We need a floor-standing six-axis robot arm for arc welding, for small job shops that weld brackets and frames up to about a metre long. They can't get welders for the second shift. It has to arrive ready to weld, carrying its own wire feeder, wire spool and torch. We expect to sell 1,500 a year, and I want the build cost under 14,000 euros, without cabinet and power source.

Payload is 5 kg at the tool flange, with its centre of mass up to 100 mm in front of the flange and 100 mm off its axis. Reach is 1,411 mm to the wrist centre, because the cells are already laid out for that. It should serve fixtures over at least 270° around itself. The three main axes should do 130°/s or better, the wrist axes 300°/s. The wire tip must come back to within ±0.1 mm. Ready to weld with a full spool it may weigh 180 kg at most, so that a small shop crane can set it down.

It has to fit what exists. The floor has four M16 anchors on a 256 mm square. The tool flange is ISO 9409-1-40-4-M6. Spools are S300 and BS300 to ISO 544 with 1.2 mm wire, the torch plugs into a Euro central socket, and we weld at 300 A with 60 % duty. Our cabinet stays: it gives 400 V servo outputs and 24 V, and talks over RS-485. The shops are dusty, there is spatter everywhere, and it can be 10 °C in the morning and 40 °C in the afternoon. How you make it and who supplies it is up to you.

---

**What the shoulder has to hold**

The worst static case is the arm stretched out level, so I start there. I estimate 16 kg for the link arm, 37 kg for forearm and feeder with their centre near the elbow, 9 kg for the wrist and 5 kg of payload. About the shoulder that is 9.81 × (16 × 0.3 + 37 × 0.6 + 9 × 1.15 + 5 × 1.47) = 439 N m.

The reach comes from the links: 180 mm out to the shoulder, 600 mm to the elbow, then 620 mm along and 120 mm up to the wrist centre. 180 + 600 + √(620² + 120²) = 1,411 mm.

A 4.7 N m motor through 121 to 1 gives 569 N m, or about 480 after losses. By estimate that holds the arm without a counterbalance, so I leave out the spring and its pivots. The margin is only about 9 %, and it decides where everything heavy goes:

- A full spool at the elbow would add 16 × 0.6 × 9.81 = 94 N m and overload the shoulder. The spool goes on a stand on the column, and only the feeder rides above the elbow.
- Three 2.5 kg wrist motors out at the wrist would add about 60 N m over the same motors behind the elbow. That also fails, so they sit side by side at the forearm's rear and drive through shafts.
- About half of the link arm's 16 kg is its casting. In iron with the same walls it would weigh about 14 kg more. That adds some 40 N m, which is nearly the whole margin. The moving castings are aluminium A356.

For short accelerations the shoulder gives 1,200 N m. The motor's 12 N m brake holds 12 × 121 = 1,450 N m.

**Three main joints, two drive sizes**

A1 and A2 use the same type of motor and of cycloidal reducer, which serves the cost aim. A3 has a 2.6 N m motor at 108 to 1, rated 225 N m at the joint. Wrist and payload ask for about 90. Strain wave units with separate joint bearings would also work here, but these cycloidal reducers contain their main bearings, so each joint is two machined faces and two rings of screws.

The link arm stands on one side of the column, with the A2 and A3 motors on the other. A forked link would need a second bearing and a second machined side at each joint. The single arm is a closed hollow casting with 8 mm walls. Taken as a box of 146 × 68 mm just below the elbow, it sees about 11 MPa at 1,200 N m. A356-T6 stands about 60 MPa in fatigue, enough for a threefold notch, so strength doesn't size it.

The carrier's nine M12 screws do need help. Some 60 kN under a head of 18 mm over a 13.5 mm hole is 540 MPa, which A356 can't bear. A 4.76 mm ring of wear steel lies under the heads, and a smaller one at the elbow.

The base is ductile iron. It doesn't move, and its weight loads no joint. 

**Three shafts inside one another**

The forearm carries a 36 mm tube for A4, an 18 mm tube for A5 and an 8 mm rod for A6. The outer two are driven by one-to-one toothed belts, the rod by a bellows coupling. All three motors are alike. Strain wave units sit at the joints, at 80, 80 and 50 to 1, because they are short and have hardly any play.

The worst payload position asks about 14 N m of A4 and A5, hand included, and 5 N m of A6. They are rated 55, 24 and 11.

The rod is the delicate one. At 721°/s and 50 to 1 it turns at 6,000 rpm. On two bearings 578 mm apart it would whirl near 2,900 rpm. A third bearing halves the span to 289 mm and lifts that to about 11,000.

Between 10 and 40 °C the aluminium forearm outgrows the steel shafts by 0.17 mm. Each shaft is therefore located at its front end only, and its rear bearing slides in its seat.

In the fork, spiral mitre gears turn the motion towards the A5 axis, and two belts in the far cheek carry it along. A longer row of gears would do it too, but needs more shafts, bearings and mesh setting. The gears run at up to 11.3 m/s, so I buy them ground, in matched pairs. Shims, and a washer on the rod, set each mesh to 0.08 mm of backlash. At the wire tip, 495 mm from A5, that is 0.08 / 18 / 81 × 495 = 0.03 mm. The 80 to 1 unit gears A5 down by 81, because its housing turns with the hand. The pulleys have zero-gap grooves, so the belts add less. I mount the bent torch so that the wire tip lies on the A6 axis, where play in A6 doesn't move it.

**Castings, sheet and turned parts**

At 1,500 a year I sand cast base, column, link arm, forearm, fork, swivel housing, motor flange and connector box. Die casting dies this large are hard to pay back at that number, and sand cores give the closed hollows. Welded boxes would cost hours on every robot. The castings get draft and rounded inside corners, with stock on the faces that are machined. Most covers and brackets and the spool stand are laser-cut sheet, and most shafts are turned.

**Cables for 310° of turning**

Six motor cables and six resolver cables leave the box at the base as one bundle. It lies in a rolling loop between pedestal and drum, whose wall has a plastic lining, then climbs the outside of the link arm to the upper motors. Clips hold it on both sides of each joint that it passes. How many turns it lasts still needs a flexing test. A board in the box reads the resolvers and reports over RS-485, so few signal wires go to the cabinet.

The welding side stays separate. 300 A at 60 % duty is 232 A continuous, carried by a 70 mm² lead. A 22 mm phenolic disc keeps that current out of the flange. The wire has its own conduit with no bend under 150 mm radius.

**Putting it together**

The column gets its A1 reducer and motor on the bench and is lowered onto the base. The A2 drive, link arm and forearm follow. The wrist is built complete, slides into the forearm and takes four screws. The rear belts are hung before the motor flange closes, and jack screws in the flange tension them. Covered windows under the forearm let the fitter guide the belts on and check their tension. The harness goes in as one tested piece. For service, grease is changed through plugs on the outside, except at the A1 drain, which lies behind the left drum half, and at the A4 reducer, which has no plugs. Each axis is zeroed with a dial gauge screwed into a cartridge.

**Check against the brief**

- Reach 1,411 mm: met.
- Payload 5 kg: to be tested. By estimate the shoulder needs 439 of its 480 N m in the worst pose, but hoses and cables aren't in that sum, and the masses must be weighed. Above 480, A2 needs a stronger drive or a spring.
- Turn of 270°: met, 310°.
- Speeds: met. The slowest main axis does 154°/s against 130, the slowest wrist axis 343°/s against 300.
- ±0.1 mm at the wire tip: to be tested at a steady temperature. From a 10 °C morning to a 40 °C afternoon it's missed, because the stretched link arm and forearm grow by 1,230 × 0.000022 × 30 = 0.8 mm. Column, wrist and torch grow too, so the controller must correct the whole way to the wire tip from temperature sensors; that costs some leads and software, and what error remains has to be tested.
- 180 kg: not shown yet. I estimate 162 kg without the larger stops and a spool cover; the whole robot must be weighed with a full spool.
- Anchors (256 mm), flange (four M6 on 40 mm), spool hub, 1.2 mm wire and Euro socket: met. The model draws a 280 mm spool, but one of 300 mm still clears the shelf by 738 − 492 − 150 = 96 mm.
- Cabinet: 400 V, 24 V and RS-485 match. Whether it has six outputs for up to 10.5 A peak, and 4.6 A at 24 V, must be asked.
- 300 A at 60 %: met for the lead and the sockets: 232 A, against about 300 A for 70 mm² at 40 °C and 400 A for the weakest socket. The torch is rated 400 A, but its duty at 300 A is still to be confirmed.
- 10 to 40 °C: met for shaft growth, 0.17 mm in at least 1 mm of room; missed at the wire tip. Dust and spatter: to be tested, and the open spool needs a cover.
- 14,000 euros: not costed; that takes a priced parts list before release. Shared motors and reducers, sand castings and laser-cut sheet serve it.

Some weak spots stay open. With the welding gear on, the feeder plate and hose elbow can hit the motors or the column. The controller therefore bars A3 below -85°, below -55° while A2 is under 10°, and below -20° while A2 is under -50°. The torch cable runs outside the wrist, and its slack limits how far the wrist may turn; that angle must be worked out and set in the controller. A4 and A6 have no end stops, so only the controller limits them. The stop buffers of the other axes only catch an overrun and are changed after a crash; a full-speed run-in still has to be tested. An arm that breaks through a stop could hit someone, so buffers, studs and their seats must be sized to stop it at full speed and full load, which may cost a few degrees of travel. The model that follows has no stops of that size, temperature sensors or spool cover yet, and it can't be released without them. The large castings and sheets are too large for a tumbler, so their edges are brushed by hand.

design.py (build123d, millimetres) builds the pieces and their assembly, and ends with product, the parts list, where each made piece names the folder of its shop programs. Its other words: bodies: what moves as one, the first standing still; joins: how the copies of a body hold; joints: a tree, each at 0 in the pose drawn; couples: gears, screws, belts and cables; cables: drawn only; order: each copy with the way it comes from, and how far; show: about six seconds of the product at work; stands: false if it is held, hung or bolted down; mounted: what a wall, door or bench holds; yearly: how many are made in a year; spec: the ratings, loads, sizes and flows of such a product; drives: what moves each axis; tools: tool points with their payload; harnesses: wires and cables with their ends, holds and runs, cut to length. Part 1 of 6:

FILE: design.py
"""Six-axis arc-welding robot, 5 kg payload, 1411 mm reach, with wire feeder, spool and torch."""

import math
from bisect import bisect
from functools import cache
from itertools import accumulate
from typing import NamedTuple

from build123d import *


PITCH = {3: 0.5, 4: 0.7, 5: 0.8, 6: 1.0, 8: 1.25, 10: 1.0, 12: 1.75, 16: 2.0, 18: 1.0, 20: 2.5}  # M10 and M18 are the fine threads of plugs
CLEAR = {3: 3.4, 4: 4.5, 5: 5.5, 6: 6.6, 8: 9.0, 12: 13.5, 16: 18.0}
WASHERS = {5: (5.3, 10, 1), 6: (6.4, 12, 1.6)}  # ISO 7089: bore, outside, thickness
LOCK_WASHERS = {6: (6.1, 11.8, 1.6)}  # DIN 127 B
CLINCH = {4: (5.4, 7.9, 2), 5: (6.4, 8.7, 2), 6: (8.7, 11, 4)}  # self-clinching nuts: hole, body, height


class Holes(NamedTuple):
    """Like holes in one face. The face's z points out of the metal."""

    face: Location
    spots: list
    d: float
    depth: float
    kind: str = "through"  # through, blind, tap, tap through, ream, ream blind (to the floor), ream through
    sink: tuple = (0, 0)  # counterbore: diameter, depth; a countersink has no depth

    def places(self, below=0.0):
        return [self.face * Pos(x, y, -below) for x, y in self.spots]

    def seats(self):
        return self.places(self.sink[1])

    def core_depth(self):
        return self.depth + {"tap": 2 * PITCH.get(self.d, 1), "ream": 1}.get(self.kind, 0)


class Turned(NamedTuple):
    """A piece of revolution about z. Steps and grooves are (diameter, from, to)."""

    outer: list
    inner: list = ()
    grooves: list = ()
    edge: float = 0.5


def frame(origin, z, x):
    return Plane(origin=origin, x_dir=x, z_dir=z).location


def face_x(x, y=0, z=0, way=1):
    return frame((x, y, z), (way, 0, 0), (0, 1, 0))


def face_y(y, x=0, z=0, way=1):
    return frame((x, y, z), (0, way, 0), (1, 0, 0))


def face_z(z, x=0, y=0, way=1):
    return frame((x, y, z), (0, 0, way), (1, 0, 0))


def polar(r, angle):
    return r * math.cos(math.radians(angle)), r * math.sin(math.radians(angle))


def circle_of(pcd, count, start=0.0, spread=(0,)):
    return tuple(polar(pcd / 2, start + 360 * k / count + a) for k in range(count) for a in spread)


def corners(width, height, x=0, y=0):
    return [(x + i * width / 2, y + j * height / 2) for i, j in ((1, 1), (-1, 1), (-1, -1), (1, -1))]


HERE = Location()
FLIP = Rot(180, 0, 0)
DRAFT, BLEND = 1.5, 4  # of the castings: degrees, radius of inside corners

# ---------------------------------------------------------------- axes
SHOULDER_OUT, SHOULDER_UP = 180, 400
LINK_LENGTH, ELBOW_OFFSET, FOREARM, HAND = 600, 120, 620, 115
# A2 counts forward from upright, A3 downward from square to the link arm. The controller keeps each axis in its travel.
# A1 to A3 and A5 meet buffers just past it, which are changed after a crash.
# With the arm raised, the feeder's plate and hose elbow come down on the motors, and with the link arm leaning back on hose guide, column and base.
# The controller therefore bars A3 under -85, under -55 while A2 is under 10, and under -20 while A2 is under -50.
POSE = {"A1": 0, "A2": -19, "A3": 28.5, "A4": -21, "A5": 28, "A6": -35}
TRAVEL = {"A1": (-155, 155), "A2": (-90, 155), "A3": (-105, 68), "A4": (-350, 350), "A5": (-130, 130), "A6": (-350, 350)}

COLUMN = Rot(0, 0, POSE["A1"])
LINK = COLUMN * Pos(0, -SHOULDER_OUT, SHOULDER_UP) * Rot(POSE["A2"], 0, 0)
ARM = LINK * Pos(0, 0, LINK_LENGTH) * Rot(POSE["A3"], 0, 0)
FORK = ARM * Pos(0, -FOREARM, ELBOW_OFFSET) * Rot(0, POSE["A4"], 0)
SWIVEL = FORK * Rot(POSE["A5"], 0, 0)
TOOL = SWIVEL * Pos(0, -HAND, 0) * Rot(0, POSE["A6"], 0)


# ---------------------------------------------------------------- bought drives
class Motor(NamedTuple):
    """Servo motor: the flange seats on z = 0, the shaft points up, the sockets stand on the +y side."""

    name: str
    side: float
    length: float
    flange: float
    pilot: float
    pcd: float
    screw: int
    shaft: tuple  # diameter, length
    key: float
    sockets: tuple  # x, z of the power and of the resolver socket
    plug: float
    grams: int


BIG_MOTOR = Motor("AC servo motor 126, 1.5 kW, 4.7 N m, to 4500 rpm, 400 V, with resolver and 24 V brake of 12 N m", 126, 184, 15, 95, 145, 8, (24, 40), 8, ((0, -140), (0, -170)), 26, 8600)
ELBOW_MOTOR = Motor("AC servo motor 96, 0.8 kW, 2.6 N m, to 4500 rpm, 400 V, with resolver and 24 V brake of 4.5 N m", 96, 174, 10, 80, 100, 6, (19, 40), 6, ((0, -129), (0, -160)), 26, 5400)
WRIST_MOTOR = Motor("AC servo motor 72, 0.5 kW, 1.0 N m, to 6500 rpm, 400 V, with resolver and 24 V brake of 2 N m", 72, 180, 8, 60, 75, 5, (14, 40), 5, ((-12, -60), (12, -60)), 20, 2500)
PILOT_HEIGHT, SHAFT_TAP, SOCKET_RISE, SOCKET_REACH, PLUG_LENGTH = 3, 16, 18, 18, 48


class Cycloid(NamedTuple):
    """Cycloidal reducer: the case seats on z = 0, the carrier looks up."""

    name: str
    ratio: int
    case: tuple  # diameter, length
    pilot: tuple
    pcd: float
    screw: int
    count: int
    carrier: tuple  # diameter, height of its face
    carrier_pcd: float
    carrier_screw: int
    motor: Motor
    motor_gap: float
    grams: int
    dowel: float  # radius of the carrier's dowel hole

    def case_spots(self):
        return circle_of(self.pcd, self.count, 180 / self.count)

    def carrier_spots(self):
        return circle_of(self.carrier_pcd, 3, 60, (-22, 0, 22))


BIG_GEAR = Cycloid("cycloidal reducer 60, 121 to 1, 600 N m, with main bearings", 121, (183, 44), (150, 12), 168, 8, 16, (134, 57), 104, 12, BIG_MOTOR, 30, 9600, 61)
ELBOW_GEAR = Cycloid("cycloidal reducer 25, 108 to 1, 245 N m, with main bearings", 108, (133, 36), (106, 10), 121, 6, 12, (96, 47), 76, 8, ELBOW_MOTOR, 66, 4300, 42.5)
CARRIER_PILOT = 3  # depth of the recess that centres a carrier
O_RING_CORD = 1.9  # in a groove 1.5 deep on the pilot of each case
INPUT_SEAL = (35, 52, 7)  # lip seal on each input gear
END_CAP, SEAL_SEAT = (52, 7), 8  # the cap that shuts the core hole under each carrier of the link arm; depth of the seats of caps and seals
FACE_RING, FACE_GROOVE = (58, 2), (3.2, 1.5)  # O-ring under each carrier: bore, cord; its groove: width, depth
GREASE_PLUG, GREASE_SUNK, GREASE_WAY = (10, 8), 4, 6  # DIN 906 M10x1, to fill and drain the gears; how deep it sits in a port, and the way behind it


def grease_port(face, length):
    """The thread of a plug, and the way that leads on from it to the gears."""
    return Holes(face, [(0, 0)], GREASE_PLUG[0], 14, "tap"), Holes(face, [(0, 0)], GREASE_WAY, length)


class Wave(NamedTuple):
    """Strain wave unit with a crossed roller bearing: the flange seats on z = 0, the output looks up."""

    name: str
    ratio: int
    flange: tuple  # diameter, thickness
    pcd: float
    screw: int
    count: int
    body: tuple  # diameter, depth
    nose: tuple  # diameter, height
    output: tuple
    output_spots: tuple
    output_screw: int
    hub: tuple  # diameter, lower end
    grams: int

    def flange_spots(self):
        return circle_of(self.pcd, self.count, 180 / self.count)


CHEEK_PCD, CHEEK_SPREAD = 48, 11
A4_GEAR = Wave("strain wave reducer, hollow unit 25, 80 to 1, 63 N m, bore 25", 80, (114, 10), 102, 4, 12, (84, 22), (92, 20), (86, 24), circle_of(77, 2, 90, (-24, -8, 8, 24)), 4, (35, -42), 1700)
A5_GEAR = Wave("strain wave reducer, flat unit 20 with input bearing, 80 to 1, 24 N m", 80, (80, 6), 70, 3, 8, (60, 7.5), (63, 13), (57, 14), circle_of(CHEEK_PCD, 4, 45, (-CHEEK_SPREAD, CHEEK_SPREAD)), 4, (16, -21), 520)
A6_GEAR = Wave("strain wave reducer, unit 17, 50 to 1, 16 N m", 50, (76, 6), 68, 3, 12, (58, 14), (61, 14), (52, 15), circle_of(40, 8, 22.5), 3, (26, -14), 560)

# bearings: bore, outside, width
B6901, B6903, B625, B6807, B6808, MR128, HK0808 = (12, 24, 6), (17, 30, 7), (5, 16, 5), (35, 47, 7), (40, 52, 7), (8, 12, 3.5), (8, 12, 8)
SLEEVE_SEAL, ROD_SEAL = (20, 26, 4), (8, 12, 3)  # lip seals of type G
DOWEL, TORCH_DOWEL = (6, 12), (6, 40)  # ISO 2338: diameter, length
PULL_DOWEL, PULL_THREAD, DOWEL_CAP = (6, 16), (4, 6), (6.1, 3.5)  # ISO 8735, the thread that it is drawn by, and the cap that keeps this clean
# Where a spigot or a round pin already centres a piece, the pin that sets its turn has a diamond head, which gives way along the line between the two.
DIAMOND_SHANK, DIAMOND_HEAD = 6.008, (5.97, 6)  # the shank is pressed in, m6; the head: diameter, length
DIAMOND_LAND, DIAMOND_ANGLE = 1, 60  # width of the head's two lands, and the angle between the flats that meet at each
THIN_CORD, THIN_GROOVE = 1, (0.8, 1.3)  # O-rings between a sliding ring or sleeve and its seat: cord; the groove's depth and width
SEAT_SLIDE, SEAT_GLUE = 0.015, 0.03  # a seat is so much larger than what slides in it, or is set in it with retaining compound
STOP_THREAD, STOP_PIN, STOP_FLATS, STOP_BOSS = 20, 22, 27, 40
STOP_STUD = Turned([(STOP_THREAD, -21, 0), (32, 0, 6), (STOP_PIN, 6, 38)], grooves=[(16.8, -4, 0)], edge=1.2)
BUFFER = Turned([(6, -9, 0), (22, 0, 16)], edge=2)
WRIST_BUFFER = Turned([(5, -7, 0), (16, 0, 10)], edge=1.5)
# To zero an axis, a dial gauge is screwed into its cartridge in place of the cap. Its plunger runs in the reamed bore and finds the deepest point of a notch in the next link.
# A1 is zeroed at -90 degrees, A2 at 0, A3 at 35, A5 at 90. The notches of A4 and A6 are on their input shafts; a level on the fork or the flange tells which turn is meant.
CARTRIDGE = Turned([(8, -10.5, 0), (20, 0, 4), (17, 4, 10)], grooves=[(6.2, -2, 0)])
CARTRIDGE_FLATS, CARTRIDGE_SLOT = 17, (2.4, 1.5)
CARTRIDGE_MOUTH = Holes(face_z(CARTRIDGE.outer[-1][2]), [(0, 0)], 6, 7.2, "tap")
CARTRIDGE_BORE = CARTRIDGE_MOUTH._replace(d=4, depth=CARTRIDGE.outer[-1][2] - CARTRIDGE.outer[0][1], kind="ream through")
CARTRIDGE_CAP = Turned([(CARTRIDGE_MOUTH.d, -5.5, 0), (17, 0, 3)], grooves=[(4.6, -2, 0)])


def thin_groove(d, z, way=1):
    """Diameter and ends of the groove for a thin O-ring, in a bore (1) or on a shaft (-1)."""
    return d + 2 * way * THIN_GROOVE[0], z - THIN_GROOVE[1] / 2, z + THIN_GROOVE[1] / 2


def notch(face, x=0, y=0):
    return Holes(face, [(x, y)], 2, 3, "blind", (6, 0))


GAUGE_PLATE, GAUGE_SCREW_AT = (20, 42, 2.28), 22
CLIP_BAND, CLIP_WALL, CLIP_TAB, CLIP_REACH = 15, 2.8, 2.2, 8.5  # lined P-clips
TRUNK_CLIP, ARM_CLIP, BRANCH_CLIP, PAIR_CLIP = 25, 20, 15, 12
CONDUIT_CLIP = PAIR_CLIP

# ---------------------------------------------------------------- base
FOOT, FOOT_HEIGHT, FLOOR_BOLTS = 324, 18, 256
ANCHOR = 40  # what stands above the floor of each M16 anchor; the length that is bonded in is left off
FOOT_FLAT, FOOT_CORNER = 45, (156, 128)
FOOT_TAIL = (140, 215)  # width and reach of the shelf under the connector box
DRUM, DRUM_TOP, DRUM_SHEET, DRUM_SEAM = 322, 221, 2.66, 2
COLLAR, COLLAR_TOP, COLLAR_BORE = 316.6, 38, 298
PEDESTAL, PEDESTAL_HEAD, PEDESTAL_TOP, PEDESTAL_WALL, PEDESTAL_ROOF = 164, 160, 201, 9, 180
BASE_FLOOR = 13  # inside the collar
BUTTRESS = (84, 123)  # width and reach of the stop's buttress
A1_SEAT, A1_STOP_RADIUS = 255, 108
STOP_BLOCK, STOP_BLOCK_Y, A1_BUFFER = 33, (81, 119), (100, 191.5)  # width, ends; y and z of its buffers
STOP_BLOCK_FLOOR, STOP_BLOCK_CORNER = PEDESTAL_ROOF - 6, 6  # the block stands in a pocket, whose walls take the blow
A1_NOTCH = notch(face_z(PEDESTAL_TOP), 11.5, 114)
# Grease is pumped into A1 at the column, passes down through the whole reducer, and leaves by a sump in the pedestal's roof. The drain lies behind the left half of the drum
SUMP, SUMP_FLOOR, SUMP_WALL, DRAIN_ANGLE = 44, 186, 11, -120
A1_DRAIN = grease_port(Rot(0, 0, DRAIN_ANGLE) * face_x(PEDESTAL_HEAD / 2, 0, SUMP_FLOOR + GREASE_WAY / 2 + 0.5), (PEDESTAL_HEAD - SUMP) / 2 + 1)
LOOP_RADIUS, LOOP_ANGLE = 134, 40  # where the rolling loop is clipped
BASE_CLIP_TOP = 42
SLIDE_SHEET, SLIDE_ARC, SLIDE_Z = 2, 100, (42, 218)  # the plastic lining on which the fold of the loop glides
DRUM_SCREW_HEIGHT, DRUM_SCREW_ANGLES = 28, (-82, -15, 52)
DRUM_NOTCH = (32, 110)  # cable way at the rear of the right half: degrees from the seam, top
DRUM_PLUG, DRUM_PLUGS = (22, 26, 1.5), [Rot(0, 0, a) * face_x(DRUM / 2, 0, 167) for a in (-97, -119)]  # hole, head, its height; their places in the left half
FLOOR_HOLES = Holes(face_z(FOOT_HEIGHT), corners(FLOOR_BOLTS, FLOOR_BOLTS), CLEAR[16], FOOT_HEIGHT)
A1_CARRIER_HOLES = Holes(face_z(PEDESTAL_ROOF, way=-1), BIG_GEAR.carrier_spots(), CLEAR[12], PEDESTAL_TOP - CARRIER_PILOT - PEDESTAL_ROOF, sink=(19.5, 1.5))
STOP_BLOCK_TAPS = Holes(face_z(STOP_BLOCK_FLOOR), [(0, 90), (0, 110)], 8, 14, "tap through")
STOP_BLOCK_HOLES = Holes(face_z(PEDESTAL_TOP), STOP_BLOCK_TAPS.spots, CLEAR[8], PEDESTAL_TOP - STOP_BLOCK_FLOOR, sink=(14, 8.5))
A1_BUFFER_HOLES = [Holes(face_x(way * STOP_BLOCK / 2, *A1_BUFFER, way), [(0, 0)], 6, 10, "tap") for way in (1, -1)]
BASE_CLIP_HOLE = Holes(face_z(BASE_CLIP_TOP), [polar(LOOP_RADIUS - TRUNK_CLIP / 2 - CLIP_REACH, LOOP_ANGLE)], 6, 13, "tap")
BOX_FOOT_HOLES = Holes(face_z(FOOT_HEIGHT), corners(80, 14, 0, 199), 6, FOOT_HEIGHT, "tap through")
DRUM_HOLES = {side: [Holes(Rot(0, 0, side * a) * face_x(side * COLLAR / 2, 0, DRUM_SCREW_HEIGHT, side), [(0, 0)], 5, (COLLAR - COLLAR_BORE) / 2 + 1, "tap through") for a in DRUM_SCREW_ANGLES] for side in (1, -1)}

# connector box
BOX_X, BOX_Y, BOX_TOP, BOX_WALL, BOX_CORNER = 100, (168, 318), 146, 6, 12
BOX_RIM, BOX_LID, BOX_SEAL_INSET = (16, 10), 2.66, 12  # width and height of the rim; the lid's sheet; where its cord of 2 mm runs
BOX_MIDDLE, BOX_SIZE, BOX_FLOOR = sum(BOX_Y) / 2, (2 * BOX_X, BOX_Y[1] - BOX_Y[0]), FOOT_HEIGHT + BOX_WALL
BOX_ENTRY, BOX_GLAND = (56, 75), (50, 60, 26, 12)  # split gland: thread, head, grip, height of the head
MOTOR_INLET, MOTOR_INLET_CUT, MOTOR_INLET_SCREWS = (30, 100), (82, 35), (103, 32)  # heavy-duty connector, size 16B
DATA_INLET, DATA_INLET_D = (-65, 100), 20.5
EARTH_BAR, EARTH_BAR_AT, EARTH_BAR_PITCH, EARTH_LUG = (9, 112, 10), (76, 245, 48), 6, 1
BOARD, BOARD_AT, BOARD_HOLES, BOARD_LEVEL = (140, 106, 1.6), (-10, BOX_MIDDLE), (130, 96), BOX_FLOOR + 12
RESOLVER_SOCKETS, SUPPLY_SOCKET = [(x, y) for y in (46, 22) for x in (-32, 0, 32)], (-58, -2)
BOX_FLOOR_HOLES = Holes(face_z(BOX_FLOOR), BOX_FOOT_HOLES.spots, CLEAR[6], BOX_WALL)
BOX_LID_TAPS = Holes(face_z(BOX_TOP), [(x, BOX_MIDDLE + way * (BOX_SIZE[1] / 2 - 6)) for x in (-88, 0, 88) for way in (1, -1)], 4, 7, "tap")
BOARD_TAPS = Holes(face_z(BOARD_LEVEL), corners(*BOARD_HOLES, *BOARD_AT), 3, 7, "tap")
EARTH_BAR_TAPS = Holes(face_z(EARTH_BAR_AT[2]), [(EARTH_BAR_AT[0], EARTH_BAR_AT[1] + way * (EARTH_BAR[1] / 2 - 5)) for way in (1, -1)], 4, 12, "tap")
INLET_AT, DATA_INLET_AT, GLAND_AT = face_y(BOX_Y[1], *MOTOR_INLET), face_y(BOX_Y[1], *DATA_INLET), face_y(BOX_Y[0], *BOX_ENTRY, -1)
INLET_TAPS = Holes(INLET_AT, corners(*MOTOR_INLET_SCREWS), 4, BOX_WALL, "tap through")

# ---------------------------------------------------------------- column
SKIRT, SKIRT_BOTTOM, SKIRT_RIM, SKIRT_WALL = 322, 224, 11, 10
COLUMN_HUB, COLUMN_HUB_TOP = 192, 281
A1_MOTOR_SEAT = A1_SEAT + BIG_GEAR.motor_gap
SHOULDER, SHOULDER_X, SHOULDER_RECESS = 200, (-75, 15), 174
A2_MOTOR_SEAT = SHOULDER_X[0] + BIG_GEAR.motor_gap
TOWER_PLAN = [(-83, 92, 30), (83, 92, 30), (83, -88, 36), (13, -90, 14), (13, -207, 20), (-74, -207, 20), (-74, -108, 30), (-83, -80, 30)]  # x, y, corner radius
TOWER_RIM = [(-215, 488), (-170, 496), (-120, 489), (-78, 456), (40, 367), (100, 292)]
TOWER_WALL, TOWER_DRAFT = 10, 1
APRON = [(0, -100), (0, -205), (13, -201), (109, -118)]
TOWER_WINDOW = (-45, 375, 44)  # y, z, diameter
CABLE_SLOT = (128, 40, 68, 50)  # radius, width, first angle, span
EYE_SEAT, EYE_X, EYE_TURN = 508, -6, 20
STAND_PAD = (168, 130, SKIRT_BOTTOM, 268)  # face, width, bottom, top
A2_STOP_FACE, BRACKET_PAD_TOP, COLUMN_CLIP_TOP = -90, 259, 262
STOP_LUG = (46, 275)  # width and top of the lug that carries the lower stop of A2
A2_BUFFER = (-119, 47, 170)  # on the link arm: x, half width of the rib, distance from A2
A3_BUFFER = (-90, 17, 86)  # the same, from A3
STOP_GAP = 2


def stop_spot(buffer, angle, way):
    """Where a stop stud stands when the buffer on that side has turned to the angle."""
    return polar(math.hypot(buffer[2], off := buffer[1] + BUFFER.outer[1][2] + STOP_PIN / 2 + STOP_GAP), angle + way * math.degrees(math.atan2(off, buffer[2])))


A1_CASE_HOLES = Holes(face_z(A1_SEAT, way=-1), BIG_GEAR.case_spots(), 8, 18, "tap")
A2_CASE_HOLES = Holes(face_x(SHOULDER_X[0], -SHOULDER_OUT, SHOULDER_UP, -1), BIG_GEAR.case_spots(), 8, 18, "tap")
A1_MOTOR_HOLES = Holes(face_z(A1_MOTOR_SEAT), circle_of(BIG_MOTOR.pcd, 4, 45), 8, 12, "tap")
A2_MOTOR_HOLES = Holes(face_x(A2_MOTOR_SEAT, -SHOULDER_OUT, SHOULDER_UP), circle_of(BIG_MOTOR.pcd, 4, 45), 8, 12, "tap")
A1_STOP_HOLE = Holes(face_z(SKIRT_BOTTOM, way=-1), [(0, A1_STOP_RADIUS)], STOP_THREAD, 23, "tap")
A2_STOP_HOLES = Holes(face_x(A2_STOP_FACE, -SHOULDER_OUT, SHOULDER_UP, -1), [stop_spot(A2_BUFFER, -90 - q, way) for q, way in zip(TRAVEL["A2"], (1, -1))], STOP_THREAD, 22, "tap through")
EYE_HOLE = Holes(face_z(EYE_SEAT), [(EYE_X, -SHOULDER_OUT)], 12, 23, "tap through")
STAND_HOLES = Holes(face_x(STAND_PAD[0]), corners(104, 20, 0, 248), 8, 17, "tap")
LOOP_CLIP_HOLE = Holes(face_z(SKIRT_BOTTOM, way=-1), [polar(LOOP_RADIUS - TRUNK_CLIP / 2 - CLIP_REACH, -LOOP_ANGLE)], 6, 13, "tap")
COLUMN_CLIP_HOLES = Holes(face_z(COLUMN_CLIP_TOP), [polar(142, 152), polar(140, 42)], 6, 13, "tap")
BRACKET_HOLES = Holes(face_z(BRACKET_PAD_TOP), [(-138, -28), (-126, -68)], 6, 13, "tap")
A1_GAUGE_HOLE = Holes(face_z(272), [(-A1_NOTCH.spots[0][1], A1_NOTCH.spots[0][0])], 8, 32, "tap through")
A2_GAUGE_RADIUS, GAUGE_POST, GAUGE_POST_FLATS = 115, Turned([(8, -14, 0), (16, 0, 40)], grooves=[(6.2, -2, 0)]), (13, 8)  # the post that carries the notch of A2
A2_NOTCH = notch(face_z(GAUGE_POST.outer[1][2]))
GAUGE_POST_HOLE = Holes(face_x(A2_STOP_FACE, -SHOULDER_OUT, SHOULDER_UP - A2_GAUGE_RADIUS, -1), [(0, 0)], 8, 28, "tap through")
# The column's grease ports open on its outside, clear of the motors, and slant in between the reducers' screws: one fills A1, and A2 has one below and one above
PORT_RADIUS, PORT_RISE, PORT_SLANT, PORT_LENGTH, PORT_BOSS = 102, 24.5, 15, 58, 22
A1_PORT_ANGLE, A2_PORT_ANGLES = 157.5, (112.5, 292.5)
COLUMN_PORTS = [grease_port(holes.face * Rot(0, 0, angle) * Pos(PORT_RADIUS, 0, -PORT_RISE) * Rot(0, 90 + PORT_SLANT, 0), PORT_LENGTH) for holes, angles in ((A1_CASE_HOLES, [A1_PORT_ANGLE]), (A2_CASE_HOLES, A2_PORT_ANGLES)) for angle in angles]
# The riser plate holds the harness where it comes up through the skirt, and the cables of A1 and A2 behind the motor
RISER_PAD, RISER_SHEET = (30, 110, 286, 44, 20), 3.04  # x, y and z of the pad's face, its width and height
RISER_AT = Pos(*RISER_PAD[:3]) * Rot(DRAFT, 0, 0) * face_y(0)
RISER_HOLES = Holes(RISER_AT, [(-12, 0), (12, 0)], 6, 13, "tap")
RISER_PLAN = [(-66, 32, 5), (-38, 32, 5), (-22, 10, 5), (22, 10, 5), (22, -50, 10), (56, -66, 5), (56, -100, 5), (-34, -100, 5), (-34, -26, 10), (-66, 4, 5)]
RISER_CLIPS = {"riser": (-52, 24, 34, TRUNK_CLIP), "A1": (-20, -66, 0, BRANCH_CLIP), "A1 plugs": (42, -74, -10, PAIR_CLIP)}  # x, y, heading, size
CABLE_BRACKET = (-118, -232, (-112, -16), 330, 4.76)  # inner end, outer face, y from and to, top, sheet
SHOULDER_CLIP, SHOULDER_CLIP_RISE = (-80, 300), 62

# ---------------------------------------------------------------- link arm: z, half width, outer x, inner x
LINK_ROWS = [(-90, 90, -208, -132), (20, 90, -210, -132), (170, 85, -222, -132), (330, 80, -213, -130), (460, 74, -191, -118), (550, 73, -175, -107), (673, 73, -172, -106)]
LINK_PARTING, LINK_WALL, LINK_FULLNESS = -152, 8, (6, 3.5)
LINK_FIELD = (112, 200, 484, 14, 3.5)  # width, z from and to, corner radius, depth
GATE_FLAT = (89, -16, 36, -146)  # where the gate is milled off: y, z from and to, x of its end


class Hub(NamedTuple):
    z: float
    gear: Cycloid
    seat: float  # x of the reducer's case seat
    boss: float
    floor: float  # x where the screw heads bear
    mouth: float
    rim: float  # x of the cover's seat
    cover: float


HUBS = [Hub(0, BIG_GEAR, SHOULDER_X[0], 150, -152, 130, -216, 154), Hub(LINK_LENGTH, ELBOW_GEAR, -56, 112, -121, 94, -177, 118)]
COVER_SHEET = 1.9  # hub covers
RIB_WIDTH, RIB_OVER, RIB_DRAFT, HUB_EYE = 28, 12, 2, 44
HUB_FACES = [face_x(h.seat - h.gear.carrier[1] + CARRIER_PILOT, 0, h.z) for h in HUBS]
HUB_HOLES = [Holes(face_x(h.floor, 0, h.z, -1), h.gear.carrier_spots(), CLEAR[h.gear.carrier_screw], h.seat - h.gear.carrier[1] - h.floor) for h in HUBS]
HUB_COVER_HOLES = [Holes(face_x(h.rim, 0, h.z, -1), circle_of(h.cover - 12, 4, 45), 4, 9, "tap") for h in HUBS]
HUB_DOWEL_HOLES = [Holes(at * Pos(0, 0, -CARRIER_PILOT), [(h.gear.dowel, 0)], DOWEL[0], DOWEL[1] / 2 + 0.5, "ream blind") for h, at in zip(HUBS, HUB_FACES)]
CLAMP_RINGS, CLAMP_RING_SHEET = [(126, 82), (92, 60)], 4.76  # hard rings that spread the load of the carriers' screws over the aluminium
LINK_EAR = (24, -134)  # width and inner face of the ear that carries the cartridge of A2
A2_GAUGE_HOLE = Holes(face_x(LINK_PARTING - 3, 0, -A2_GAUGE_RADIUS, -1), [(0, 0)], 8, LINK_EAR[1] - LINK_PARTING + 3, "tap through")
A3_GAUGE_RADIUS, A3_ZEROING = 80, 35
A3_NOTCH = notch(face_x(A3_BUFFER[0] + RIB_OVER, 0, LINK_LENGTH - A3_GAUGE_RADIUS))
LINK_EARTH_HOLE = Holes(face_x(-218, 0, 345, -1), [(36, 0)], 6, 12, "tap")
LINK_CLIP_HOLES = [Holes(face_x(x, 0, z, -1), [(ARM_CLIP / 2 + CLIP_REACH, 0)], 6, 12, "tap") for x, z in ((-223, 265), (-205, 400))]
BUFFER_HOLES = [Holes(Pos(x, way * half, z) * Rot(0, 0, -way * RIB_DRAFT) * face_y(0, way=way), [(0, 0)], 6, 11, "tap") for (x, half, _), z in ((A2_BUFFER, A2_BUFFER[2]), (A3_BUFFER, LINK_LENGTH - A3_BUFFER[2])) for way in (1, -1)]

# ---------------------------------------------------------------- arm: y, half length, half thickness, fullness of the rolled section
ARM_FRONT, ARM_REAR, ARM_ROLL, ARM_WALL = -335, 140, 20, 7
ARM_ROWS = [(-330, 55, 55, 2), (-268, 52, 52, 2), (-230, 50, 50, 2), (-170, 52, 49, 2), (-110, 59, 48, 2.1), (-50, 72, 48, 2.3), (10, 91, 48, 2.6), (70, 117, 48, 2.9), (112, 134, 48, 3.2), (134, 138, 48, 3.2)]
ROLLED = Pos(0, 0, ELBOW_OFFSET) * Rot(0, ARM_ROLL, 0)
BELT_CENTRES = 90
WRIST_FLANGE, WRIST_FLANGE_THICK, WRIST_PILOT, ARM_THROAT = 116, 12, (72, 4), 62
SCREW_POCKET = (26, 48, 4)  # distance of its walls from the axis, length, corner radius
REAR_RIM, REAR_MOUTH, REAR_RIM_LENGTH = 100, 76, 16
WEB_Y, WEB_WINDOW = (85, 96), 50  # bearing wall inside the arm
ELBOW_BOSS, ELBOW_FLANGE, ELBOW_FLANGE_THICK = 116, 134, 22
A3_SEAT = HUBS[1].seat
A3_MOTOR_SEAT = A3_SEAT + ELBOW_GEAR.motor_gap
ELBOW_NECK = [(-50, 15), (50, 15), (62, 110), (-125, 110)]  # y, z
ELBOW_NECK_X = (-44, 2)
GAUGE_EAR, GAUGE_EAR_WIDTH, A3_GREASE_X = polar(A3_GAUGE_RADIUS, -90 - A3_ZEROING), 32, -19
PLATE_LEVEL = 203
A3_CASE_HOLES = Holes(face_x(A3_SEAT, way=-1), ELBOW_GEAR.case_spots(), 6, 16, "tap")
A3_MOTOR_HOLES = Holes(face_x(A3_MOTOR_SEAT), circle_of(ELBOW_MOTOR.pcd, 4, 45), 6, 13, "tap")
A3_STOP_HOLES = Holes(face_x(A3_SEAT, way=-1), [stop_spot(A3_BUFFER, 90 + q, way) for q, way in zip(TRAVEL["A3"], (-1, 1))], STOP_THREAD, ELBOW_FLANGE_THICK, "tap through")
A3_GAUGE_HOLE = Holes(face_x(A3_SEAT + ELBOW_FLANGE_THICK), [GAUGE_EAR], 8, ELBOW_FLANGE_THICK, "tap through")
A3_GREASE_HOLES = [Holes(Rot(turn, 0, 0) * face_y(ELBOW_BOSS / 2, A3_GREASE_X), [(0, 0)], GREASE_PLUG[0], 15, "tap through") for turn in (0, -90)]
A3_PAD = (-1, ELBOW_BOSS / 2 + 4, 20, 44)  # it carries the bracket that holds the A3 motor's cables at their plugs: x, y of its face, width, height
A3_PAD_HOLES = Holes(face_y(A3_PAD[1], A3_PAD[0]), [(0, -12), (0, 12)], 6, 13, "tap")
ELBOW_BRACKET, A3_CLIP = (146, 168), (150, -10, 30)  # x of its outer face, y of its end; y, z and rise of the clip
WRIST_HOLES = Holes(face_y(ARM_FRONT + WRIST_FLANGE_THICK, 0, ELBOW_OFFSET), circle_of(100, 4, 45), CLEAR[6], WRIST_FLANGE_THICK)
REAR_SPOTS = [(u, -44) for u in (-BELT_CENTRES, -45, 45, BELT_CENTRES)] + [(u, 44) for u in (-98, 0, 98)]
REAR_HOLES = Holes(ROLLED * face_y(ARM_REAR), REAR_SPOTS, 5, 11, "tap")
REAR_DOWEL_HOLES = Holes(REAR_HOLES.face, [(way * (BELT_CENTRES + (REAR_RIM + REAR_MOUTH + 2) / 4), 0) for way in (1, -1)], DOWEL[0], DOWEL[1] / 2, "ream")
BELT_WINDOW, BELT_WINDOW_X, BELT_COVER = (84, 39), 50, (212, 45)  # one under each belt, from the tubes' pulleys to past the motor's axis, to guide it on and to measure its tension
BELT_WINDOW_AT, BELT_PAD = ROLLED * face_z(-53, 0, 116.5, -1), 24
BELT_COVER_HOLES = Holes(BELT_WINDOW_AT, [(u, 0) for u in (-99, 0, 99)], 4, 8, "tap")
PLATE_HOLES = Holes(face_z(PLATE_LEVEL), [(-8, -65), (26, -65), (-62, 95), (40, 95)], 8, 16, "tap")

# motor flange, about the A4 axis, z to the rear; the seats of A4, A5 and A6: x, z
MOTOR_SEATS = [(BELT_CENTRES, 10), (-BELT_CENTRES, 27), (0, 65)]
MOTOR_BLOCK, BELT_ROOM, COUPLING_ROOM = 76, (62, 18), 44
BELT_SLACK, BELT_SHIFT = 3, 1  # a motor's pilot slides in a slot: so far inward to take its belt, and so far outward to tighten it
JACK_SCREW, JACK_HEAD, JACK_LEVEL = (5, 20), (8, 3.5), 13  # ISO 4017; it is backed out until its head has pushed the motor out to the belt's tension
JACK_HOLES = [Holes(face_x(way * MOTOR_BLOCK / 2, 0, z + JACK_LEVEL, way), [(0, 0)], JACK_SCREW[0], 16, "tap through") for way, (_, z) in zip((1, -1), MOTOR_SEATS)]
MOTOR_FLANGE_HOLES = Holes(face_z(MOTOR_SEATS[0][1]), REAR_SPOTS, CLEAR[5], MOTOR_SEATS[0][1])
WRIST_MOTOR_HOLES = [Holes(face_z(z, x), circle_of(WRIST_MOTOR.pcd, 4, 45), 5, 11, kind) for (x, z), kind in zip(MOTOR_SEATS, ("tap through", "tap", "tap"))]
FLANGE_DOWEL_HOLES = REAR_DOWEL_HOLES._replace(face=FLIP, depth=DOWEL[1] / 2 + 0.5)

# belts and shafts
BELT_PITCH, BELT_WIDTH, PULLEY_TEETH = 5, 10, 32
BELT_BACK, BELT_TOOTH, BELT_TOOTH_WIDTHS = 0.5, 1.7, (2.6, 1.7)  # from the pitch line to the roots and to the tips of a belt's teeth, and their widths there
TOOTH_PLAY, PULLEY_CHAMFER = 0.02, 1.5  # The pulleys' grooves are cut without a gap. The two belts of A5 lose 0.02 mm at the wire's tip, and its mitre gears 0.03.
PULLEY_HUB, PULLEY_FACE, PULLEY_FLANGE, PULLEY_SCREW = (50, 8), 12, (54, 1.5), (3.6, 5)  # the clamp screw: distance from the bore, and of its head from the slit
A4_PULLEY_Y, A5_PULLEY_Y = 98, 146  # hub ends of the two pulleys on the tubes
A4_SEAT = -405
A4_TUBE_FRONT, A4_TUBE_REAR = -362, 121
A4_LENGTH = A4_TUBE_REAR - A4_TUBE_FRONT
# Each drive shaft is located at its front end only. The arm grows 0.17 mm more than the shafts in 30 K, so the outer rings of their rear bearings slide, with 1 mm of room or more each way.
A4_BEARING_Y, A5_BEARING_Y = WEB_Y[0] + 2, A4_TUBE_REAR - B6903[2] - 1
A4_JOURNAL = A4_BEARING_Y - A4_TUBE_FRONT
A4_TUBE = Turned([(34.98, 0, 17), (36, 17, A4_JOURNAL), (35.008, A4_JOURNAL, A4_JOURNAL + 8), (34.98, A4_JOURNAL + 8, A4_LENGTH)], [(28, 0, A4_LENGTH - 9), (B6903[1] + SEAT_SLIDE, A4_LENGTH - 9, A4_LENGTH)], edge=0.4)
# An O-ring in each of the two seats keeps the sliding ring from creeping round.
CREEP_RING_Z, SEAT_RING_Y = A5_BEARING_Y + B6903[2] / 2 - A4_TUBE_FRONT, A4_BEARING_Y + B6807[2] / 2
A4_COUPLING, A4_COUPLING_Y = Turned([(48, 0, 36)], [(34.96, 0, 36)]), A4_TUBE_FRONT - 19  # shrunk on the tube and the wave generator
A4_SET_SCREWS = Holes(face_x(24), [(0, 9), (0, 27)], 5, 8, "tap through")
FLAT = 0.7  # depth of the flats that set screws bear on
ROD, ROD_SEAT, ROD_SQUARE = 8, 7, 6
SQUARE_PLAY = 0.1  # off the A5 rod's squares; the set screw takes it up in the wave generator, and retaining compound in the pulley
BELLOWS, BELLOWS_HUB, BELLOWS_Y, BELLOWS_SCREW = (32, 41), 14, 149, (10.5, 4)  # coupling of the A6 motor; its clamp screws: distance from the axis, and of the head from the slit
COUPLING_PLUG_HOLE = Holes(face_y(MOTOR_BLOCK / 2, BELLOWS_SCREW[0], BELLOWS_Y + BELLOWS_HUB / 2 - ARM_REAR), [(0, 0)], GREASE_PLUG[0], 22, "tap through")  # for the key to the rod's clamp

# ---------------------------------------------------------------- wrist
HOUSING_LENGTH = ARM_FRONT - A4_SEAT
HOUSING_SEAMS = [(WRIST_FLANGE - 1.2, z - 1.5, z) for z in (-51, -61)]
WRIST_HOUSING = Turned([(WRIST_PILOT[0] - 0.04, -HOUSING_LENGTH - WRIST_PILOT[1] + 0.5, -HOUSING_LENGTH), (WRIST_FLANGE, -HOUSING_LENGTH, 0)], [(62, -HOUSING_LENGTH - WRIST_PILOT[1] + 0.5, -HOUSING_LENGTH + 10), (80, -HOUSING_LENGTH + 10, -23), (A4_GEAR.body[0], -23, 0)], HOUSING_SEAMS, edge=1)
HOUSING_FLAT, HOUSING_FLAT_Z = 54, -36
A4_NOTCH = notch(face_x(-A4_COUPLING.outer[0][0] / 2, 0, A4_SEAT - HOUSING_FLAT_Z - A4_COUPLING_Y, -1))
A4_FLANGE_HOLES = Holes(face_z(0), A4_GEAR.flange_spots(), 4, 12, "tap")
HOUSING_HOLES = Holes(face_z(-HOUSING_LENGTH, way=-1), WRIST_HOLES.spots, 6, 15, "tap")
A4_GAUGE_HOLES = [Holes(face_x(HOUSING_FLAT), [(-GAUGE_SCREW_AT / 2, HOUSING_FLAT_Z)], 8, 18, "tap through"), Holes(face_x(HOUSING_FLAT), [(GAUGE_SCREW_AT / 2, HOUSING_FLAT_Z)], 3, 7, "tap")]

# fork: y, half height, far x, near x, fullness
FORK_ROWS = [(-42, 43, -50, 59, 6), (15, 43, -50, 59, 6), (60, 42, -52, 59, 5), (110, 51, -54, 58, 3), (155, 55.5, -55.5, 55.5, 2.1), (203, 55.5, -55.5, 55.5, 2)]
FORK_REAR = FOREARM + A4_SEAT - 16
FORK_BAND = (109.5, 15)  # machined round the rear end: diameter, length
FORK_SEAT = FOREARM + A4_SEAT - A4_GEAR.output[1]
CHEEK_FACE, CHEEK_PAD, FORK_GAP = 56, 60, (-41, 43.5)
A5_SEAT = 28
CHEEK_SEAT = A5_SEAT + A5_GEAR.output[1]
SCOOP = [(48, 6, 4), (62, 12, 10), (78, 27, 14), (138, 28, 45), (182, 62, 0)]  # y, z, corner radius of the root between the cheeks
CHEEK_SLOT = (9.5, 6)
FORK_PILOT = 3.5  # depth of the recess that centres the fork on its reducer
GEAR_CASE, GEAR_ROOM, GEAR_FLOOR, GEAR_RIM = 78, 60, 52, 76  # two toothed belts run dry in the far cheek
A6_STATION, A5_STATION = 90, 135
GEAR_COVER, GEAR_COVER_RECESS = 8, 4.5
# The nose bearing alone locates the A6 rod: a nut clamps its inner ring to a washer, whose thickness is picked to set the mesh, and a plug clamps its outer ring. Both are reached from the front
NOSE_BEARING_Y, NOSE_FACE, NOSE_SPOT, NOSE_WAY = 72, 62, 20, 13
NOSE_SHOULDER, NOSE_NUT = NOSE_BEARING_Y + B625[2], (5, 8, 4.7)
ROD_WASHER = Turned([(8, NOSE_SHOULDER, NOSE_SHOULDER + 2)], [(5.1, NOSE_SHOULDER, NOSE_SHOULDER + 2)], edge=0.1)
NOSE_HOLE = Holes(face_y(NOSE_FACE, way=-1), [(0, 0)], 18, 8, "tap")
NOSE_PLUG = Turned([(15.8, NOSE_FACE - NOSE_BEARING_Y, -6.5), (NOSE_HOLE.d, -6.5, 0)], [(12, NOSE_FACE - NOSE_BEARING_Y, -3.5), (0, -3.5, 0)])
WRIST_TEETH, WRIST_BELT, WRIST_PULLEY, WRIST_PULLEY_BOSS, WRIST_PULLEY_FLANGE = 24, 6, 9, (21, 1.5), (42, 1)
INNER_ROW, OUTER_ROW = 56.5, 68.5  # where the pulleys of A6 and of A5 begin, from the A4 axis
ROLLER_X, ROLLER_LIFT, ROLLER_THROW = (33, 56), 4, 2.5  # the rollers that tighten the two belts; how far they lift the strand, and how far off centre their pins are screwed down
BEVEL_MODULE, BEVEL_TEETH, BEVEL_TOE, BEVEL_BACK, BEVEL_OUTSIDE, BEVEL_HUB, BEVEL_SCREW_Z = 1.5, 24, 12.5, 21.6, 38, 27, 25.6
BEVEL_SPIRAL = 35  # ground spiral teeth, in matched pairs of a right and a left hand; they run at up to 11.3 m/s, in fluid grease
BACKLASH, SHIM = 0.04, 0.3  # of each mitre gear; the shim under each sleeve is picked to set the mesh
MESH_LEAD = 330  # a gear turns with this lead as its teeth slide into mesh
SLEEVE_BORE, SLEEVE_FLATS, SLEEVE_SPOTS = 40, 44, [(0, -24.5), (0, 24.5)]
SLEEVE_RING_Z = 34.5  # the O-ring that keeps the grease behind a sleeve; on the A5 axis it lies under the sliding inner ring of the hand's bearing
SLEEVE = Turned([(SLEEVE_BORE - 0.02, 30, GEAR_FLOOR + SHIM), (57, GEAR_FLOOR + SHIM, 55)], [(29.99, 30, 37), (SLEEVE_SEAL[1], 37, 48), (29.99, 48, 55)], [thin_groove(SLEEVE_BORE, SLEEVE_RING_Z, -1)], edge=0.4)
SLEEVE_HOLES = Holes(face_z(55), SLEEVE_SPOTS, CLEAR[3], 55 - GEAR_FLOOR - SHIM, sink=(6.8, 0))
SPACER = Turned([(SLEEVE_SEAL[0], *SLEEVE.inner[1][1:])], [(17.05, *SLEEVE.inner[1][1:])], edge=0.3)  # between the inner rings; the seal runs on it
JOURNAL, ROD_JOURNAL = 17.008, 4.99  # k5 in the bearings 6903, g6 in the 625
NEEDLE_SEAT = (11.98, 42)  # press fit of a drawn cup HK0808, under the outer bearing: bore, depth
SHAFT_START, KEY = 13, (4, 4, 8)  # DIN 6885 A
KEYSEAT = 2.5
CLIP_GROOVE = (16.2, 1.1)  # DIN 471, 17 x 1
INNER_CLIP, OUTER_CLIP = INNER_ROW + WRIST_PULLEY, OUTER_ROW + WRIST_PULLEY
A6_CROSS_SHAFT = Turned([(JOURNAL, SHAFT_START, INNER_CLIP + 2.6)], grooves=[(CLIP_GROOVE[0], INNER_CLIP, INNER_CLIP + CLIP_GROOVE[1])], edge=0.4)
HOLLOW_SHAFT = A6_CROSS_SHAFT._replace(inner=[(9, *A6_CROSS_SHAFT.outer[0][1:])])
A5_CROSS_SHAFT = Turned([(JOURNAL, SHAFT_START, 55), (21, 55, OUTER_ROW - WRIST_PULLEY_BOSS[1]), (JOURNAL, OUTER_ROW - WRIST_PULLEY_BOSS[1], OUTER_CLIP + 2.6)], grooves=[(CLIP_GROOVE[0], OUTER_CLIP, OUTER_CLIP + CLIP_GROOVE[1])], edge=0.4)
ROLLER_LEVELS = [row + (WRIST_PULLEY - B6901[2]) / 2 for row in (INNER_ROW, OUTER_ROW)]
ROLLER_PINS = [Turned([(14, GEAR_FLOOR, z), (B6901[0] - SEAT_GLUE, z, z + length)], edge=0.3) for z, length in zip(ROLLER_LEVELS, (8, 6))]
ROLLER_PIN_HOLES = [(Holes(face_z(top), [(ROLLER_THROW, 0)], CLEAR[4], top - GEAR_FLOOR), Holes(face_z(top), [(-3.2, 0)], 2.5, 4, "blind")) for pin in ROLLER_PINS for top in [pin.outer[1][2]]]  # for the screw, and for the key that turns the pin
ROLLER_SPOTS = [(x, WRIST_TEETH * BELT_PITCH / 2 / math.pi - BELT_TOOTH + ROLLER_LIFT - B6901[1] / 2) for x in ROLLER_X]
A5_ROD = Turned([(ROD, -A5_SEAT - 4, OUTER_CLIP)], edge=0.4)
A5_TUBE_END = FOREARM + A5_PULLEY_Y - A5_STATION
A5_TUBE_SEAT = FOREARM + A5_BEARING_Y - A5_STATION
A5_TUBE = Turned([(JOURNAL, SHAFT_START, 55), (18, 55, A5_TUBE_SEAT), (JOURNAL, A5_TUBE_SEAT, A5_TUBE_SEAT + 8), (16.98, A5_TUBE_SEAT + 8, A5_TUBE_END)], [(MR128[1] + 0.02, SHAFT_START, A5_TUBE_END)], edge=0.3)
A6_ROD_END = FOREARM + BELLOWS_Y + BELLOWS_HUB - A6_STATION
# The rod's three steady bearings are dry. Their inner rings are stacked on it between two distance tubes and two snap rings; their outer rings slide in the honed A5 tube.
ROD_SPAN = 289  # with it the rod whirls at 11,000 rpm, and it turns at 6,000 at most
ROD_BEARINGS = [172 - A6_STATION + k * ROD_SPAN for k in range(3)]
DISTANCE_TUBE = Turned([(9, 0, ROD_SPAN - MR128[2])], [(8.1, 0, ROD_SPAN - MR128[2])], edge=0.1)
SNAP_WIRE, SNAP_GAP, SNAP_GROOVE = 0.8, 2, (7.2, 0.9)  # DIN 7993 A8
SNAP_RINGS = ROD_BEARINGS[0] - SNAP_GROOVE[1] / 2, ROD_BEARINGS[-1] + MR128[2] + SNAP_GROOVE[1] / 2

ROD_TIP, ROD_THREAD_END, ROD_SHOULDER = (y - A6_STATION for y in (NOSE_BEARING_Y - 5.8, NOSE_BEARING_Y + 1.2, ROD_WASHER.outer[0][2]))
A6_ROD = Turned([(ROD_JOURNAL, ROD_TIP, ROD_SHOULDER), (ROD_SEAT - 0.2, ROD_SHOULDER, BEVEL_TOE - 4), (ROD_SEAT, BEVEL_TOE - 4, SLEEVE.outer[0][1]), (ROD, SLEEVE.outer[0][1], A6_ROD_END)], grooves=[(SNAP_GROOVE[0], z - SNAP_GROOVE[1] / 2, z + SNAP_GROOVE[1] / 2) for z in SNAP_RINGS], edge=0.4)
MITRE_BORE = JOURNAL - 0.028  # shrunk on; the set screw only backs it up
GEAR_BUSH = Turned([(JOURNAL, BEVEL_TOE, SLEEVE.outer[0][1])], [(ROD_SEAT + SEAT_GLUE, BEVEL_TOE, SLEEVE.outer[0][1])], edge=0.2)
GEAR_BUSH_HOLE = Holes(face_x(8.6), [(0, BEVEL_SCREW_Z)], CLEAR[4], 6.5)
STATIONS = [face_x(0, y, 0, -1) for y in (0, A6_STATION, A5_STATION)]
TUBE_STATION, HAND_STATION = face_y(A5_STATION), face_y(0, way=-1)
SLEEVE_TAPS = [Holes(at * Pos(0, 0, GEAR_FLOOR), SLEEVE_SPOTS, 3, 6.5, "tap") for at in (*STATIONS, TUBE_STATION)]
ROLLER_TAPS = Holes(face_x(-GEAR_FLOOR, way=-1), [(x + ROLLER_THROW, y) for x, y in ROLLER_SPOTS], 4, 7.5, "tap")
FORK_HOLES = Holes(face_y(FORK_SEAT - 60, way=-1), A4_GEAR.output_spots, CLEAR[4], 60, sink=(8.5, 47))
CHEEK_HOLES = Holes(face_x(CHEEK_FACE - CHEEK_SLOT[1]), A5_GEAR.output_spots, CLEAR[4], CHEEK_FACE - CHEEK_SLOT[1] - CHEEK_SEAT)
CHEEK_DOWEL_HOLES, PULL_DOWEL_SUNK = Holes(face_x(CHEEK_FACE), circle_of(40, 2), PULL_DOWEL[0], CHEEK_FACE - CHEEK_SEAT, "ream through"), 4
COVER_SPOTS = [(y, z) for y in (A5_STATION / 6, 5 * A5_STATION / 6) for z in (-34.4, 34.4)] + [(-34.4, 0), (A5_STATION + 34.4, 0)]
GEAR_CASE_HOLES = Holes(face_x(-GEAR_RIM, way=-1), COVER_SPOTS, 4, 10, "tap")
GEAR_COVER_HOLES = Holes(face_z(GEAR_COVER), COVER_SPOTS, CLEAR[4], GEAR_COVER, sink=(7.6, 4))
FORK_GREASE_HOLES = [Holes(face_z(way * 28.2, 0, 122, way), [(0, 0)], GREASE_PLUG[0], 10, "tap through") for way in (1, -1)]  # fill and drain the mitre gears' room
A5_BUFFER_HOLES = [Holes(frame((0, 82, way * 21.5), (0, *polar(1, way * 139)), (1, 0, 0)), [(0, 0)], 5, 8, "tap") for way in (1, -1)]
A5_GAUGE_RADIUS, FORK_LUG = 52, 24  # the lug under the far cheek that carries the cartridge of A5
A5_GAUGE_HOLE = Holes(face_x(-GEAR_FLOOR, 0, -A5_GAUGE_RADIUS, -1), [(0, 0)], 8, GEAR_FLOOR + FORK_GAP[0], "tap through")

SWIVEL_BARREL, SWIVEL_FAR, SWIVEL_NECK, A6_SEAT = 81, -39, 75, 88
SWIVEL_GAUGE = (39, -70)  # x of the pad's face, y
SWIVEL_BEARING_DEPTH, SWIVEL_RELIEF = B6808[2] + 1, (49, 1)  # the shoulder behind the hand's bearing is bored back, to bear on the outer ring alone: diameter, depth
PILOT_RING_Z = -3  # an O-ring round the pilot of each of the two reducers keeps the grease in the swivel housing
A5_FLANGE_HOLES = Holes(face_x(A5_SEAT), A5_GEAR.flange_spots(), 3, 7.5, "tap")
A6_FLANGE_HOLES = Holes(face_y(-A6_SEAT, way=-1), A6_GEAR.flange_spots(), 3, 8, "tap")
HAND_SLEEVE_TAPS = Holes(HAND_STATION * Pos(0, 0, GEAR_FLOOR), SLEEVE_SPOTS, 3, 6.5, "tap")
SWIVEL_GAUGE_HOLES = [Holes(face_x(SWIVEL_GAUGE[0]), [(SWIVEL_GAUGE[1], 0)], 8, 11, "tap through"), Holes(face_x(SWIVEL_GAUGE[0]), [(SWIVEL_GAUGE[1], GAUGE_SCREW_AT)], 3, 7, "tap")]
A5_NOTCH = notch(face_x(SWIVEL_FAR, -A5_GAUGE_RADIUS, 0, -1))
ROD_SCREW_X, ROD_TURN = 11.5, 30  # the set screw that holds the A5 rod in its wave generator is reached through the lower grease plug
ROD_SCREW_HOLE = Holes(face_y(-A5_GEAR.hub[0] / 2, 0, ROD_SCREW_X - A5_SEAT, -1), [(0, 0)], 4, (A5_GEAR.hub[0] - ROD_SQUARE) / 2 + 0.5, "tap through")
SWIVEL_GREASE_HOLES = [Holes(at, [(0, 0)], GREASE_PLUG[0], depth, "tap through") for at, depth in ((face_y(SWIVEL_BARREL / 2), 19.5), (face_z(-SWIVEL_BARREL / 2, ROD_SCREW_X, way=-1), 19.5), (face_z(-SWIVEL_NECK / 2 - 0.5, 0, -66, -1), 10))]
A6_COLLAR_END = A6_SEAT + A6_GEAR.hub[1]
A6_INPUT_SHAFT = Turned([(JOURNAL, SHAFT_START, 55), (21, 55, A6_COLLAR_END), (JOURNAL, A6_COLLAR_END, A6_COLLAR_END + 12)], edge=0.4)
# The A6 generator is drawn against the shaft's collar by a screw, which is reached through a plug in the reducer's output
A6_DRAW_HOLE, A6_DRAW_SEAT = Holes(face_z(A6_INPUT_SHAFT.outer[-1][2]), [(0, 0)], 4, 10, "tap"), 2
A6_NOTCH = notch(face_x(A6_INPUT_SHAFT.outer[1][0] / 2, 0, -SWIVEL_GAUGE[1]))

# tool flange ISO 9409-1-40-4-M6
FLANGE_THICK = HAND - A6_SEAT - A6_GEAR.output[1]
FLANGE_SPIGOT = (25, 2)  # in the recess of the reducer
A6_PLUG_HOLE = Holes(face_z(A6_GEAR.output[1] - FLANGE_SPIGOT[1] - 0.5), [(0, 0)], GREASE_PLUG[0], 5, "tap through")
TOOL_FLANGE = Turned([(FLANGE_SPIGOT[0] - 0.04, -FLANGE_THICK - FLANGE_SPIGOT[1], -FLANGE_THICK), (49.98, -FLANGE_THICK, 0)], [(12, -FLANGE_THICK - FLANGE_SPIGOT[1], -6), (25, -6, 0)])
TOOL_HOLES = Holes(face_z(0), circle_of(40, 4, 45), 6, FLANGE_THICK, "tap through")
TOOL_PIN_HOLE = Holes(face_z(0), [(0, 20)], DOWEL[0], 6.5, "ream")
FLANGE_SCREW_HOLES = Holes(face_z(0), A6_GEAR.output_spots, CLEAR[3], FLANGE_THICK, sink=(6, 5))

# ---------------------------------------------------------------- torch, in the flange's frame: z out of the flange, y toward the torch
DISC_THICK, TORCH_OFFSET = 22, 100
INSULATOR = Turned([(24.95, -4, 0), (57, 0, DISC_THICK)], edge=0.8)
DISC_HOLES = Holes(face_z(DISC_THICK), TOOL_HOLES.spots, CLEAR[6], DISC_THICK, sink=(12.5, 12))
DISC_PIN_HOLES = [Holes(face_z(DISC_THICK), spots, DOWEL[0], depth, kind) for spots, depth, kind in ((TOOL_PIN_HOLE.spots, DISC_THICK, "ream through"), ([(0, 0)], DOWEL[1] / 2, "ream"))]
INSERT = (5, 8, 10)  # steel thread inserts in the disc: inner and outer thread, length
DISC_TAPS = Holes(face_z(DISC_THICK), [(-14, 0), (14, 0), (0, -16)], INSERT[1], INSERT[2] + 2, "tap")
BRACKET_PROFILE = [(-27, DISC_THICK), (32, DISC_THICK), (64, 44), (64, 50), (42, 50), (42, 102), (27, 102), (-27, 46)]  # y, z
BRACKET_WIDTH, TORCH_SEAT, SPACER_Z = 42, (42, 72), 78
TORCH_SPACER = Turned([(46, *TORCH_SEAT)], edge=1)
BRACKET_FOOT_HOLES = Holes(face_z(DISC_THICK + 60), DISC_TAPS.spots, CLEAR[5], 60, sink=(9.5, 46))
TORCH_SPOTS = [(-11, 0), (11, 0)]
BRACKET_TORCH_HOLES = Holes(face_y(-5, 0, SPACER_Z, -1), TORCH_SPOTS, CLEAR[6], TORCH_SEAT[0] + 5, sink=(11, 36))
SPACER_HOLES = Holes(face_z(TORCH_SEAT[1]), TORCH_SPOTS, CLEAR[6], TORCH_SEAT[1] - TORCH_SEAT[0])
BRACKET_PIN_HOLES = Holes(face_z(DISC_THICK, way=-1), [(x, -y) for h in DISC_PIN_HOLES for x, y in h.spots], DOWEL[0], DOWEL[1] / 2 + 1, "ream blind")
TORCH_PIN_SPOTS, TORCH_PIN_DEPTH = [(0, -14), (0, 14)], (TORCH_DOWEL[1] - TORCH_SEAT[1] + TORCH_SEAT[0]) / 2  # two dowels through the spacer keep the tool's centre point
BRACKET_TORCH_PIN_HOLES = Holes(face_y(TORCH_SEAT[0], 0, SPACER_Z), TORCH_PIN_SPOTS, TORCH_DOWEL[0], TORCH_PIN_DEPTH + 0.5, "ream blind")
SPACER_PIN_HOLES = SPACER_HOLES._replace(spots=TORCH_PIN_SPOTS, d=TORCH_DOWEL[0], kind="ream through")
SENSOR = Turned([(46, 22, 32), (62, 32, 100)], [(24, 22, 100)], edge=2)
TORCH_BODY = Turned([(38, -12, 0), (24, 0, 100), (56, 100, 114), (34, 114, 122), (42, 122, 134), (24, 134, 168), (38, 168, 186), (32, 186, 198)], [(6, -12, 198)], edge=2)
TORCH_NUT, TORCH_NUTS_AT = Turned([(39, 0, 22)], [(24, 0, 22)], edge=1.5), (0, 140)
TORCH_NECK, NECK_BEND, NECK_STRAIGHT, NECK_RUN, NOZZLE = 18, (85, 36), 215, 72, (22, 62)

# ---------------------------------------------------------------- feeder, in the arm's frame
PLATE_SHEET, PLATE_BEND, PLATE_X, PLATE_Y, PLATE_WALL_TOP, PLATE_LIP = 4.76, 6, (-86, 108), (-176, 470), 268, 26
PLATE_WING = (-138, 230, 400)  # x, y from and to
PLATE_EAR = (-186, (100, 165), 132)  # outer face, y from and to, lower end
ELBOW_CLIP, ELBOW_CLIP_RISE = (125, 166), 50
WING_CLIPS, WING_CLIP_X = (280, 380), -106
DROP_X, DROP_Y, DROP_WIDTH, DROP_CLIP_Z = (6, 68), 408, 30, 62  # the bracket under the plate that holds the harness where it parts for the four upper motors
DROP_SCREWS = [(x, DROP_Y) for x in (30, 57)]
FEEDER_X, FEEDER_Y, FEEDER_TOP, FEEDER_SHEET, FEEDER_LIP, HOOD_LIP = (-84, 106), (-180, 205), 362, 1.52, 44, 38
FEEDER_FLOOR = PLATE_LEVEL + PLATE_SHEET
FEEDER_KNOBS = [(-108, 231), (135, 231)]
FEEDER_RETURN = 24  # the ends turn in along the sides, which stiffens them; on the far side the hood is screwed to them
HOOD_SCREWS = [(y + way * 14, FEEDER_TOP - 17) for y, way in zip(FEEDER_Y, (1, -1))]
WIRE_LINE = (42, 257)
FRONT_GAS, FRONT_SOCKET, FRONT_BUTTON = (-31, 281), (-66, 284), (34, 302)
REAR_GAS, REAR_SOCKET, REAR_POWER = (-20, 223), (-52, 300), (78, 236)
